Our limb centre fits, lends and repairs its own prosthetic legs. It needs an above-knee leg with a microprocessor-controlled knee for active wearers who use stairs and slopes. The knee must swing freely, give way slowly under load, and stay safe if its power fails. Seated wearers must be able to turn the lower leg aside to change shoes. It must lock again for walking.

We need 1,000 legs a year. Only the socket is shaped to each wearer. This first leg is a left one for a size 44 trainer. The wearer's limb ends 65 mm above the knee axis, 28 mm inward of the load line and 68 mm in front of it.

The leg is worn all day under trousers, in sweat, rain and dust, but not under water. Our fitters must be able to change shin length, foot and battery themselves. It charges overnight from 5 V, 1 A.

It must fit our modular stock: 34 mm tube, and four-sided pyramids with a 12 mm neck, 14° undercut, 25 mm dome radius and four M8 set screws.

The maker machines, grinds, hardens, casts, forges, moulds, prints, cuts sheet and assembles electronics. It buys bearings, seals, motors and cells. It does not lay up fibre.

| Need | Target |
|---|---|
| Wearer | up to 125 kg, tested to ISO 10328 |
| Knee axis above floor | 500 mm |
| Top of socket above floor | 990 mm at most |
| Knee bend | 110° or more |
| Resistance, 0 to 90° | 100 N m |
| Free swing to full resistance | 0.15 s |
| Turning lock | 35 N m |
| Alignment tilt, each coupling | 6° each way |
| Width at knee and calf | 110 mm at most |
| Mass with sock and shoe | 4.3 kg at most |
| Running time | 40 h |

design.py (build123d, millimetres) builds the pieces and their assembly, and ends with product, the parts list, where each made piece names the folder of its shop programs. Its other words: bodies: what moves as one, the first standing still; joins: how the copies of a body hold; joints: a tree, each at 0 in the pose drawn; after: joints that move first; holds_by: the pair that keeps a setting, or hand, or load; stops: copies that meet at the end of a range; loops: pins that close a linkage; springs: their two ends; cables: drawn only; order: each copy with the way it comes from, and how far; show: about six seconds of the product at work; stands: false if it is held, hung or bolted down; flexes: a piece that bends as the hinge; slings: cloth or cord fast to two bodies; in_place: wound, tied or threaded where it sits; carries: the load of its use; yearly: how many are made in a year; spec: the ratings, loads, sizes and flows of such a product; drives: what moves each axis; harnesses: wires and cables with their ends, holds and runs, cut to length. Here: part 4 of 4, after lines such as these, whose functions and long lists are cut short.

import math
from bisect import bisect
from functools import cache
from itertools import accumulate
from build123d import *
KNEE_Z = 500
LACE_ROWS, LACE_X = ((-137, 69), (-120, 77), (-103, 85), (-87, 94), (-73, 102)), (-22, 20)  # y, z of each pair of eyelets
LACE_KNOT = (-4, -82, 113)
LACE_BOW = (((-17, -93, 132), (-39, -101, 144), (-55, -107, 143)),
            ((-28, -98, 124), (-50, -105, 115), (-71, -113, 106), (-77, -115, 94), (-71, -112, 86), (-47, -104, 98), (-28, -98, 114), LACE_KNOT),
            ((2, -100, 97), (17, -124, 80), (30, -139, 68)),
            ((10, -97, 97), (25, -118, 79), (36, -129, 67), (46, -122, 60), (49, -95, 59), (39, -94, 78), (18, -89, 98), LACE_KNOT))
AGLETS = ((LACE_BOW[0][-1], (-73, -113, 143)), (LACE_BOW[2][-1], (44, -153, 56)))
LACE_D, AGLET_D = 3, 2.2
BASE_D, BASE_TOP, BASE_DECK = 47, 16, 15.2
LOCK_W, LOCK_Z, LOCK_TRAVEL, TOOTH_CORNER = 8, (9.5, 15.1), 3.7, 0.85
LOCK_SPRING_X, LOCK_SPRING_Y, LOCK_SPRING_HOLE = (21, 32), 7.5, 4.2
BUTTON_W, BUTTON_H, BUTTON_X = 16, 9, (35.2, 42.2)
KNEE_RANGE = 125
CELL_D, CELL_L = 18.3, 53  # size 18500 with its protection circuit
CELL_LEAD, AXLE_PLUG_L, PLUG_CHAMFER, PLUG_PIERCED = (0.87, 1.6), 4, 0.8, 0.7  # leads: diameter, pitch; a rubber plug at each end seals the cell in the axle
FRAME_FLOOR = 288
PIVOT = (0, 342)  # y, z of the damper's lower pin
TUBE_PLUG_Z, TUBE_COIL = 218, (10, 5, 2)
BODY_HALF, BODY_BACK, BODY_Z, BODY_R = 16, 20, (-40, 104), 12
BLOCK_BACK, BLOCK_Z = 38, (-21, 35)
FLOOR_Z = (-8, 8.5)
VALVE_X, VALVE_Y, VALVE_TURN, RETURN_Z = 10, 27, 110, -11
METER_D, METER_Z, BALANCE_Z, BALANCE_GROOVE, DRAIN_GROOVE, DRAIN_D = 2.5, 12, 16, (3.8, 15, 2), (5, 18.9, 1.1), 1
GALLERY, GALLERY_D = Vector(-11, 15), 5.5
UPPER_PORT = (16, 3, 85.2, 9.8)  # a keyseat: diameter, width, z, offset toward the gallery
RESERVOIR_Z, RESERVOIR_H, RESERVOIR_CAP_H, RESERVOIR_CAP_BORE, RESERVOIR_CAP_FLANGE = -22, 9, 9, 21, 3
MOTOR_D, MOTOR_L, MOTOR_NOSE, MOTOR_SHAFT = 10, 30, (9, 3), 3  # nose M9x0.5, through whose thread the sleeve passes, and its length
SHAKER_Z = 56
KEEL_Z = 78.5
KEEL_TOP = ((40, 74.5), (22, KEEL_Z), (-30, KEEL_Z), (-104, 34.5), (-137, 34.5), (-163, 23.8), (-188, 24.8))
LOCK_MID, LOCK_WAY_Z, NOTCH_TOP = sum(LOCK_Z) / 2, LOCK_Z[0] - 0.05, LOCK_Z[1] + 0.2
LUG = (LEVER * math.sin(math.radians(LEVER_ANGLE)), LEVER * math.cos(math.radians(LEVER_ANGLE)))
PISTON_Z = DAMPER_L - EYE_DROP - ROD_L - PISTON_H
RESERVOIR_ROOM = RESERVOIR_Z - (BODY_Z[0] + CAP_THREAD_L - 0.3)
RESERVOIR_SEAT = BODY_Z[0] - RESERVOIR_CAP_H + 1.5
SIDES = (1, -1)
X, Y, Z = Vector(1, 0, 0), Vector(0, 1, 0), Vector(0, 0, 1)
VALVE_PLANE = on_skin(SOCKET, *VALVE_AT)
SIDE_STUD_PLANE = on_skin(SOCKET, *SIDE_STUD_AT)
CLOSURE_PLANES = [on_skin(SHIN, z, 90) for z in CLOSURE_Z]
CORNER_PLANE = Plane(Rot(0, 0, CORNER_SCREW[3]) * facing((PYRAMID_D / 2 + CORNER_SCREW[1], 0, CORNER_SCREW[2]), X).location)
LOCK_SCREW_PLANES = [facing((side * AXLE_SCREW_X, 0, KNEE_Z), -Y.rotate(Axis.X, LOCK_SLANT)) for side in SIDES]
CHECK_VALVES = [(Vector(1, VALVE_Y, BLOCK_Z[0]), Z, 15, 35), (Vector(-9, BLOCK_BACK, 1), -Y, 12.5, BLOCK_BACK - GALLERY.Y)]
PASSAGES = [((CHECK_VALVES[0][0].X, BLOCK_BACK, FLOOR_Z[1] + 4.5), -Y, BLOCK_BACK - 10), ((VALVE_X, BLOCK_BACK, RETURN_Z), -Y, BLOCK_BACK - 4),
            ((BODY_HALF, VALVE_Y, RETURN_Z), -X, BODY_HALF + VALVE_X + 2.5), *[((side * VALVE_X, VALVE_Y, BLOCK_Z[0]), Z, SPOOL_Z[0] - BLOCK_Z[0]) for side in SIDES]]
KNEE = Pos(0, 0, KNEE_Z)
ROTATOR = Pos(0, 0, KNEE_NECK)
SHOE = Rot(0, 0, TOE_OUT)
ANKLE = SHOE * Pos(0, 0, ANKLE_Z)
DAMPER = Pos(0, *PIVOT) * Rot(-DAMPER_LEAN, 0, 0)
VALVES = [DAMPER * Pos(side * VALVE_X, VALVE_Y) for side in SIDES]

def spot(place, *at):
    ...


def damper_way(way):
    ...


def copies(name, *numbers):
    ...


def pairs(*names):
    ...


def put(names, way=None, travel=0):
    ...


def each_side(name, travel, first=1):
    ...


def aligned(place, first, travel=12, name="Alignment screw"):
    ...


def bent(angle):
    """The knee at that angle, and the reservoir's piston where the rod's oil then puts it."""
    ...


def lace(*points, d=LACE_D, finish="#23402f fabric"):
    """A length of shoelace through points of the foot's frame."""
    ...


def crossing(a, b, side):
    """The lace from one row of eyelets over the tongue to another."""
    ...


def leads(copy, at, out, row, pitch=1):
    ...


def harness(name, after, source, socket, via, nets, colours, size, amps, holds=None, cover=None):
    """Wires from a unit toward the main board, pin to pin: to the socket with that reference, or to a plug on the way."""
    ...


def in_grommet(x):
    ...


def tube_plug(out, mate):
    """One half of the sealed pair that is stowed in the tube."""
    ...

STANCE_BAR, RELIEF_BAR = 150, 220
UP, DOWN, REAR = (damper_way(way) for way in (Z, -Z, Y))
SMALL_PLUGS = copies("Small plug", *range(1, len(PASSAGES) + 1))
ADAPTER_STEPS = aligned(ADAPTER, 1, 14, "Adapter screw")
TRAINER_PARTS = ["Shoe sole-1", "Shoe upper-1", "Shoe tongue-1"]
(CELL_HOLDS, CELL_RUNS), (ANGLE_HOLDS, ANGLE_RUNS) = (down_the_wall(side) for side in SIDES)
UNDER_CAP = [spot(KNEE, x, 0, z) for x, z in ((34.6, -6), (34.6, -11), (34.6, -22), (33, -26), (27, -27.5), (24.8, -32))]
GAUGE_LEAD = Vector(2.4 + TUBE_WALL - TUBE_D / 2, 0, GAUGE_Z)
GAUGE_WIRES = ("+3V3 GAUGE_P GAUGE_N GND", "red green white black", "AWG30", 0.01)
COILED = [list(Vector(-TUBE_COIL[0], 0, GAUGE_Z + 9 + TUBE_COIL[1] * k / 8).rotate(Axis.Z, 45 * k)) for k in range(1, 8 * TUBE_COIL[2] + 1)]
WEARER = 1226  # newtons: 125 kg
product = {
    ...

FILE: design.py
    "joints": [
        # The foot has no hinge: both of its springs bend along their length, and a step takes 7 degrees
        {"name": "ankle", "type": "hinge", "on": "foot", "moves": "shin", "at": spot(SHOE, 0, KEEL_TOP[2][0], KEEL_Z - 4), "axis": spot(SHOE, *X), "range": [-4, 8], "flexes": "Keel spring-1"},
        # The wearer's weight holds the knee on its stop; bent, only the oil holds it.
        {"name": "knee", "type": "hinge", "on": "shin", "moves": "head", "at": [0, 0, KNEE_Z], "axis": [-1, 0, 0], "range": [0, KNEE_RANGE], "holds_by": "load"},
        {"name": "button", "type": "slide", "on": "head", "moves": "lock", "at": spot(ROTATOR, BUTTON_X[1], 0, LOCK_MID), "axis": [-1, 0, 0], "range": [0, LOCK_TRAVEL]},
        # Unlocked it turns without end, and it locks at 0 only
        {"name": "rotator", "type": "hinge", "on": "head", "moves": "thigh", "at": spot(ROTATOR, 0, 0, BASE_DECK), "axis": [0, 0, 1], "range": [-180, 180], "after": {"button": LOCK_TRAVEL},
         "holds_by": ["Lock slide-1", "Rotor-1"]},
        {"name": "damper pivot", "type": "hinge", "on": "shin", "moves": "damper", "at": [0, *PIVOT], "axis": [1, 0, 0]},
        {"name": "stroke", "type": "slide", "on": "damper", "moves": "rod", "at": spot(DAMPER, 0, 0, BODY_Z[1]), "axis": DOWN},
        # It follows the stroke, pushed by oil: the rod takes 6.6 of its 11.8, and the 40 cm3 of oil another 3.4 at 80 C
        {"name": "reservoir", "type": "slide", "on": "damper", "moves": "reservoir", "at": spot(DAMPER, 0, 0, RESERVOIR_Z), "axis": DOWN, "range": [0, RESERVOIR_ROOM], "holds_by": "load"},
        *[{"name": f"{way} valve", "type": "hinge", "on": "damper", "moves": f"{way} spool", "at": spot(place, 0, 0, METER_Z), "axis": UP, "range": [0, VALVE_TURN]}
          for way, place in zip(("flexion", "extension"), VALVES)],
    ],
    "loops": [{"between": ["rod", "head"], "at": spot(KNEE, 0, *LUG), "axis": [1, 0, 0]}],
    "stops": [{"joint": "knee", "at": 0, "between": ["Knee head-1", "Extension stop-1"]}, {"joint": "knee", "at": KNEE_RANGE, "between": ["Knee head-1", "Bumper-1"]},
              {"joint": "button", "at": 0, "between": ["Lock slide-1", "Lock pin-1"]}, {"joint": "button", "at": LOCK_TRAVEL, "between": ["Lock slide-1", "Rotator base-1"]},
              {"joint": "reservoir", "at": RESERVOIR_ROOM, "between": ["Reservoir piston-1", "Reservoir cap-1"]},
              *[{"joint": f"{way} valve", "at": at, "between": [f"Valve spool-{k}", f"Stop pin-{k}"]} for k, way in ((1, "flexion"), (2, "extension")) for at in (0, VALVE_TURN)]],
    "springs": [{"copy": "Extension spring-1", "from": ["damper", spot(DAMPER, 0, 0, FLOOR_Z[1])], "to": ["rod", spot(DAMPER, 0, 0, PISTON_Z)]},
                {"copy": "Reservoir spring-1", "from": ["damper", spot(DAMPER, 0, 0, RESERVOIR_SEAT)], "to": ["reservoir", spot(DAMPER, 0, 0, RESERVOIR_Z)]},
                *[{"copy": f"Lock spring-{k + 1}", "from": ["head", spot(ROTATOR, LOCK_SPRING_X[0], side * LOCK_SPRING_Y, LOCK_MID)],
                   "to": ["lock", spot(ROTATOR, LOCK_SPRING_X[1], side * LOCK_SPRING_Y, LOCK_MID)]} for k, side in enumerate(SIDES)]],
    "slings": [["Sock-1", "foot", "shin"]],
    # The knee has no motor: the wearer moves it, and these two valves brake it. 3 mN m/A x 64 x 0.7 give a spool 0.04 N m at 0.3 A and 0.08 stalled.
    # The balanced spool needs 0.012 N m, for its seal and its stop pin, at any pressure.
    "drives": [{"joint": f"{way} valve", "by": [f"Valve motor-{k}", f"Motor shaft-{k}"], "rated": 0.03, "peak": 0.06, "speed": 900} for k, way in ((1, "flexion"), (2, "extension"))],
    # Rails: the cell, 3.7 V, fused 1.5 A, or the USB socket, 5 V 1 A, feeds both motor bridges; a 3.3 V 0.2 A regulator feeds the rest.
    # Valve motors, 0.6 A stalled: bridges U7 and U8 on timer 2, their encoders on timer 22 and the low-power timer, by the two valve harnesses.
    # Vibration motor, 70 mA: switch Q1, by its own leads. Beeper: on the board. Hall sensors: two analogue inputs, by the angle harness.
    # Strain bridge, 3 mA: amplifier U3, by the tube's harness. A knee has no stop button: at low charge both valves go to their safe setting.
    # If the cell, its lead or the fuse fails, the reserve C14 (1 J of use) turns the flexion valve to its stance setting (0.15 J) and sounds the alarm.
    "harnesses": [
        harness("Cell", "@cell", leads("Cell-1", spot(KNEE, CELL_L / 2 + AXLE_PLUG_L, 0, 0), X, Y, CELL_LEAD[1]), "BT1", [(True, "unit", 0, *UNDER_CAP, "cheek"), *CELL_RUNS],
                "CELL GND NTC", "red black yellow", "AWG26", 0.6, CELL_HOLDS),
        harness("Angle", "@cell", {"board": "Sensor board-1", "ref": "J1", "out": [0, 0, -1]}, "J2", [(True, "unit", 0, "cheek"), *ANGLE_RUNS],
                "+3V3 SINE COSINE GND", "red white blue black", "AWG32", 0.01, ANGLE_HOLDS),
        harness("Tube", "Strain gauges-1", leads("Strain gauges-1", GAUGE_LEAD, Z, Y), tube_plug(-Z, "Tube lead.unit"), [(True, "unit", 135, *COILED, "board")], *GAUGE_WIRES, cover="twisted"),
        harness("Tube lead", "@cell", tube_plug(Z, "Tube.board"), "J3", [(False, "unit", 115, [-TUBE_COIL[0], 0, 248], [8, -6, 258], [0, -8, 274], [0, 10, FRAME_FLOOR], "grommet"), (True, "grommet", 0, "board")], *GAUGE_WIRES, {"grommet": in_grommet(0)}, "twisted"),
        *[harness(f"{name} valve", "Main board-1", leads(f"Valve motor-{k + 1}", spot(VALVES[k], 0, 3, BLOCK_Z[1] + MOTOR_L), UP, X), f"J{4 + k}", [(True, "unit", 0, "board")],
                  f"{net}_P {net}_N +3V3 {net}_A {net}_B GND", "red blue orange yellow green black", "AWG32", 0.3) for k, (name, net) in enumerate((("Flexion", "FLEX"), ("Extension", "EXT")))],
        harness("Alarm", "Main board-1", leads("Vibration motor-1", spot(DAMPER, 0, BODY_BACK + 1.4, SHAKER_Z + 4), UP, X), "J6", [(True, "unit", 0, "board")],
                "+3V3 SHAKER", "red blue", "AWG32", 0.07),
    ],
    "cables": [crossing(0, 0, 1), *[crossing(k, k + 1, side) for k in range(len(LACE_ROWS) - 1) for side in SIDES],
               *[lace((x, *LACE_ROWS[-1]), LACE_KNOT) for x in LACE_X], *[lace(LACE_KNOT, *points) for points in LACE_BOW],
               *[lace(*ends, d=AGLET_D, finish="#6f7570 fabric") for ends in AGLETS]],
    "order": [
        put("Frame-1"), put("Extension stop-1", Z, 40), put(pairs("Bumper"), Y, 50), put("Sensor pin-1", -X, 10), put("Sensor board-1", X, 10), put("Sensor screw-1", X, 10),
        put("Wire clip-1", -X, 10), put("Wire clip-2", X, 10),
        {"group": "guide", "steps": [put("Rod guide-1"), put("Rod seal-1", DOWN, 12), put("Rod seal-2", UP, 12), put("Guide seal-1", DOWN, 8)]},
        {"group": "eye", "steps": [put("Rod eye-1"), put("Pin bush-1", X, 16)]},
        {"group": "rod", "steps": [put("Piston-1"), put("Piston seal-1", DOWN, 8), put("Glide ring-1", DOWN, 8), put("Piston rod-1", UP, 12), put("@guide", UP, 76), put("@eye", UP, 14)]},
        {"group": "reservoir", "steps": [put("Reservoir piston-1"), put("Bore seal-1", DOWN, 8)]},
        *[{"group": f"spool {k}", "steps": [put(f"Valve spool-{k}"), put(f"Spool seal-{k}", UP, 9)]} for k in (1, 2)],
        *[{"group": f"plug {k}", "steps": [put(f"Gallery plug-{k}"), put(f"Plug seal-{k}", way, 6)]} for k, way in ((1, DOWN), (2, UP))],
        {"group": "damper", "steps": [
            put("Cylinder-1"), put(pairs("Valve sleeve"), UP, 30), *each_side("Pivot bush", 14), put("Relief valve-1", DOWN, 40),
            *[put(f"{name}-{k + 1}", damper_way(-way), 40) for name in ("Check valve", "Large plug") for k, (_, way, *_) in enumerate(CHECK_VALVES)],
            *[put(plug, damper_way(-way), 22) for plug, (_, way, _) in zip(SMALL_PLUGS, PASSAGES)], put(pairs("Port plug"), REAR, 8),
            # Guide and cap get threadlocker
            put("@reservoir", DOWN, 28), put("Reservoir spring-1", DOWN, 18), put("Reservoir cap-1", DOWN, 16), put("Extension spring-1", UP, 98), put("@rod", UP, 34),
            put("@spool 1", UP, 30), put("@spool 2", UP, 30), put(pairs("Stop pin"), REAR, 12), put(pairs("Valve coupler"), UP, 12),
            *[put([f"Valve motor-{k}", f"Motor shaft-{k}"], UP, 8) for k in (1, 2)],
            # Here the damper is filled under vacuum with oil, which is no piece
            put("@plug 1", DOWN, 13), put("@plug 2", UP, 13),
            put(pairs("Standoff"), REAR, 8), put("Vibration motor-1", REAR, 16), put("Lid gasket-1", REAR, 26), put("Grommet-1", REAR, 20),
            put("Main board-1", REAR, 10), put(copies("Standoff", 3, 4), REAR, 8)]},
        put("@damper", Y, 70), put("Lower pin-1", X, 66), put("E-clip-2", Y, 14),
        {"group": "head", "steps": [put("Knee head-1"), *each_side("Needle bearing", 18), put("Ring magnet-1", -X, 6), *each_side("Thrust washer", 4),
                                    put(pairs("Pyramid dowel"), Z, 6), put("Pyramid-1", Z, 6), put("Pyramid screw-1", -Z, 64), put("Hub plug-1", -Z, 8)]},
        put("@head", Z, 45), put("Axle-1", X, 70), put(pairs("Lock screw"), LOCK_SCREW_PLANES[0].z_dir, 18), put("Upper pin-1", X, 55), put("E-clip-1", Y, 14),
        put("Lead bush-1", X, 10), {"group": "cell", "steps": [put("Cell-1"), put("Cell sleeve-1", -X, 56), put("Lead plug-1", X, 6)]}, put("@cell", X, 66), put("Axle plug-1", -X, 8),
        {"group": "tube", "steps": [put("Tube-1"), put("Strain gauges-1", -Z, 65), put("Tube receiver-1", -Z, 42)]},
        put("@tube", -Z, 48), put(pairs("Clamp screw"), X, 22),
        *each_side("Axle cap", 9), *each_side("Cap screw", 12), put("Lid-1", REAR, 32), put(pairs("Lid screw"), REAR, 12), put("Socket cap-1", REAR, 6),
        {"group": "lock", "steps": [put("Lock slide-1"), put(pairs("Lock spring"), -X, 18)]},
        {"group": "rotator", "steps": [
            put("Rotator base-1"), put("Rotator bush-1", -Z, 22), put("Thrust ring-1", Z, 4), put("@lock", X, 10), put("Lock pin-1", Z, 12), put("Rotor-1", Z, 8),
            put("Rotator stud-1", -Z, 36), put("Rotator seal-1", Z, 18), put("Rotator cover-1", Z, 28), put("Button boot-1", X, 8), put("Button-1", X, 8)]},
        # The rotator is aligned while the knee is bare, and a key reaches all four screws
        put("@rotator", Z, 16), *aligned(ROTATOR, 1, 17),
        # The kneecap is bonded to the shell aside, and the two are sprung on and off through the calf's slit
        put("Protector-1", -Z, 440), *each_side("Protector screw", 22), put("Kneecap-1", -Y, 80),
        *[put(f"Closure-{k + 1}", plane.z_dir, 10) for k, plane in enumerate(CLOSURE_PLANES)], put("Cuff-2", -Z, 90), put("Cuff-1", -Z, 80),
        {"group": "foot", "steps": [
            put("Keel spring-1"), put("Foot pyramid-1", Z, 6), put(pairs("Foot screw"), -Z, 24),
            put("Heel bumper-1", -Z, 10), put("Heel spring-1", -Z, 12), put(pairs("Leaf screw"), -Z, 28), put(pairs("Leaf nut"), Z, 10), put("Foot shell-1", -Z, 70)]},
        put("@foot", -Z, 20), *aligned(ANKLE, 5),
        {"group": "liner", "steps": [put("Inner socket-1"), put("Liner nut-1", -Z, 10)]},
        {"group": "socket", "steps": [
            put("Outer socket-1"), put("Anchor-1", Z, 400), put(copies("Plate bush", 1, 2, 3, 4), -Z, 6), put("Socket adapter-1", -Z, 6), put(copies("Plate screw", 1, 2, 3, 4), -Z, 28),
            {"put": ["Anchor bedding-1"], "in_place": "poured"}, {"put": ["Post filling-1"], "in_place": "poured"},
            put("@liner", Z, 420), put("Tip stud-1", -Z, 12), put("Side stud-1", SIDE_STUD_PLANE.z_dir, 9),
            {"put": ["Valve seat-1"], "path": [list(VALVE_PLANE.z_dir * -50), [0, 0, 360]]}, put("Valve ring-1", VALVE_PLANE.z_dir, 8), put("Valve cap-1", VALVE_PLANE.z_dir, 10), ADAPTER_STEPS[0]]},
        # The screw over the button is already in, and hooks under its face of the pyramid
        {"put": ["@socket"], "path": [[2, 0, 5], [0, 0, 12]]}, *ADAPTER_STEPS[1:], put("Corner screw-1", CORNER_PLANE.z_dir, 12),
        put("Sock-1", -Z, 200), put(TRAINER_PARTS, -Z, 120),
    ],
    "show": [{"move": {"ankle": 7, "flexion valve": 25}, "seconds": 0.5},
             {"move": {**bent(60), "ankle": 0}, "seconds": 0.7},
             {"move": {**bent(0), "flexion valve": 95, "extension valve": 60}, "seconds": 0.7},
             {"move": {"flexion valve": 85, "extension valve": 0}, "seconds": 0.2},
             {"move": bent(90), "seconds": 1.1},
             {"move": {"button": LOCK_TRAVEL}, "seconds": 0.3},
             {"move": {"rotator": 100}, "seconds": 0.9}, {"move": {"rotator": 0}, "seconds": 0.8},
             {"move": {"button": 0}, "seconds": 0.2},
             {"move": {**bent(0), "flexion valve": 0}, "seconds": 1}],
    "stands": False,  # it is worn: the wearer holds it upright
    "carries": [{"on": ["Socket adapter-1"], "newtons": WEARER}],
    "spec": {"grams": 4940, "size": [None, None, 990], "volts": 3.7, "watts": 0.17, "run_hours": 40,
             "loads": [{"in": "Cylinder-1", "bar": RELIEF_BAR}, {"joint": "rotator", "newton_metres": 35}],
             "flows": [{"of": "oil", "bar": STANCE_BAR, "in": spot(DAMPER, *inlet), "out": spot(DAMPER, 0, 0, RETURN_Z), "open": {valve: 0}, "shut": {valve: VALVE_TURN}, "bore": 2}
                       for valve, inlet in (("flexion valve", Z * METER_Z), ("extension valve", GALLERY + Z * UPPER_PORT[2]))]},
}
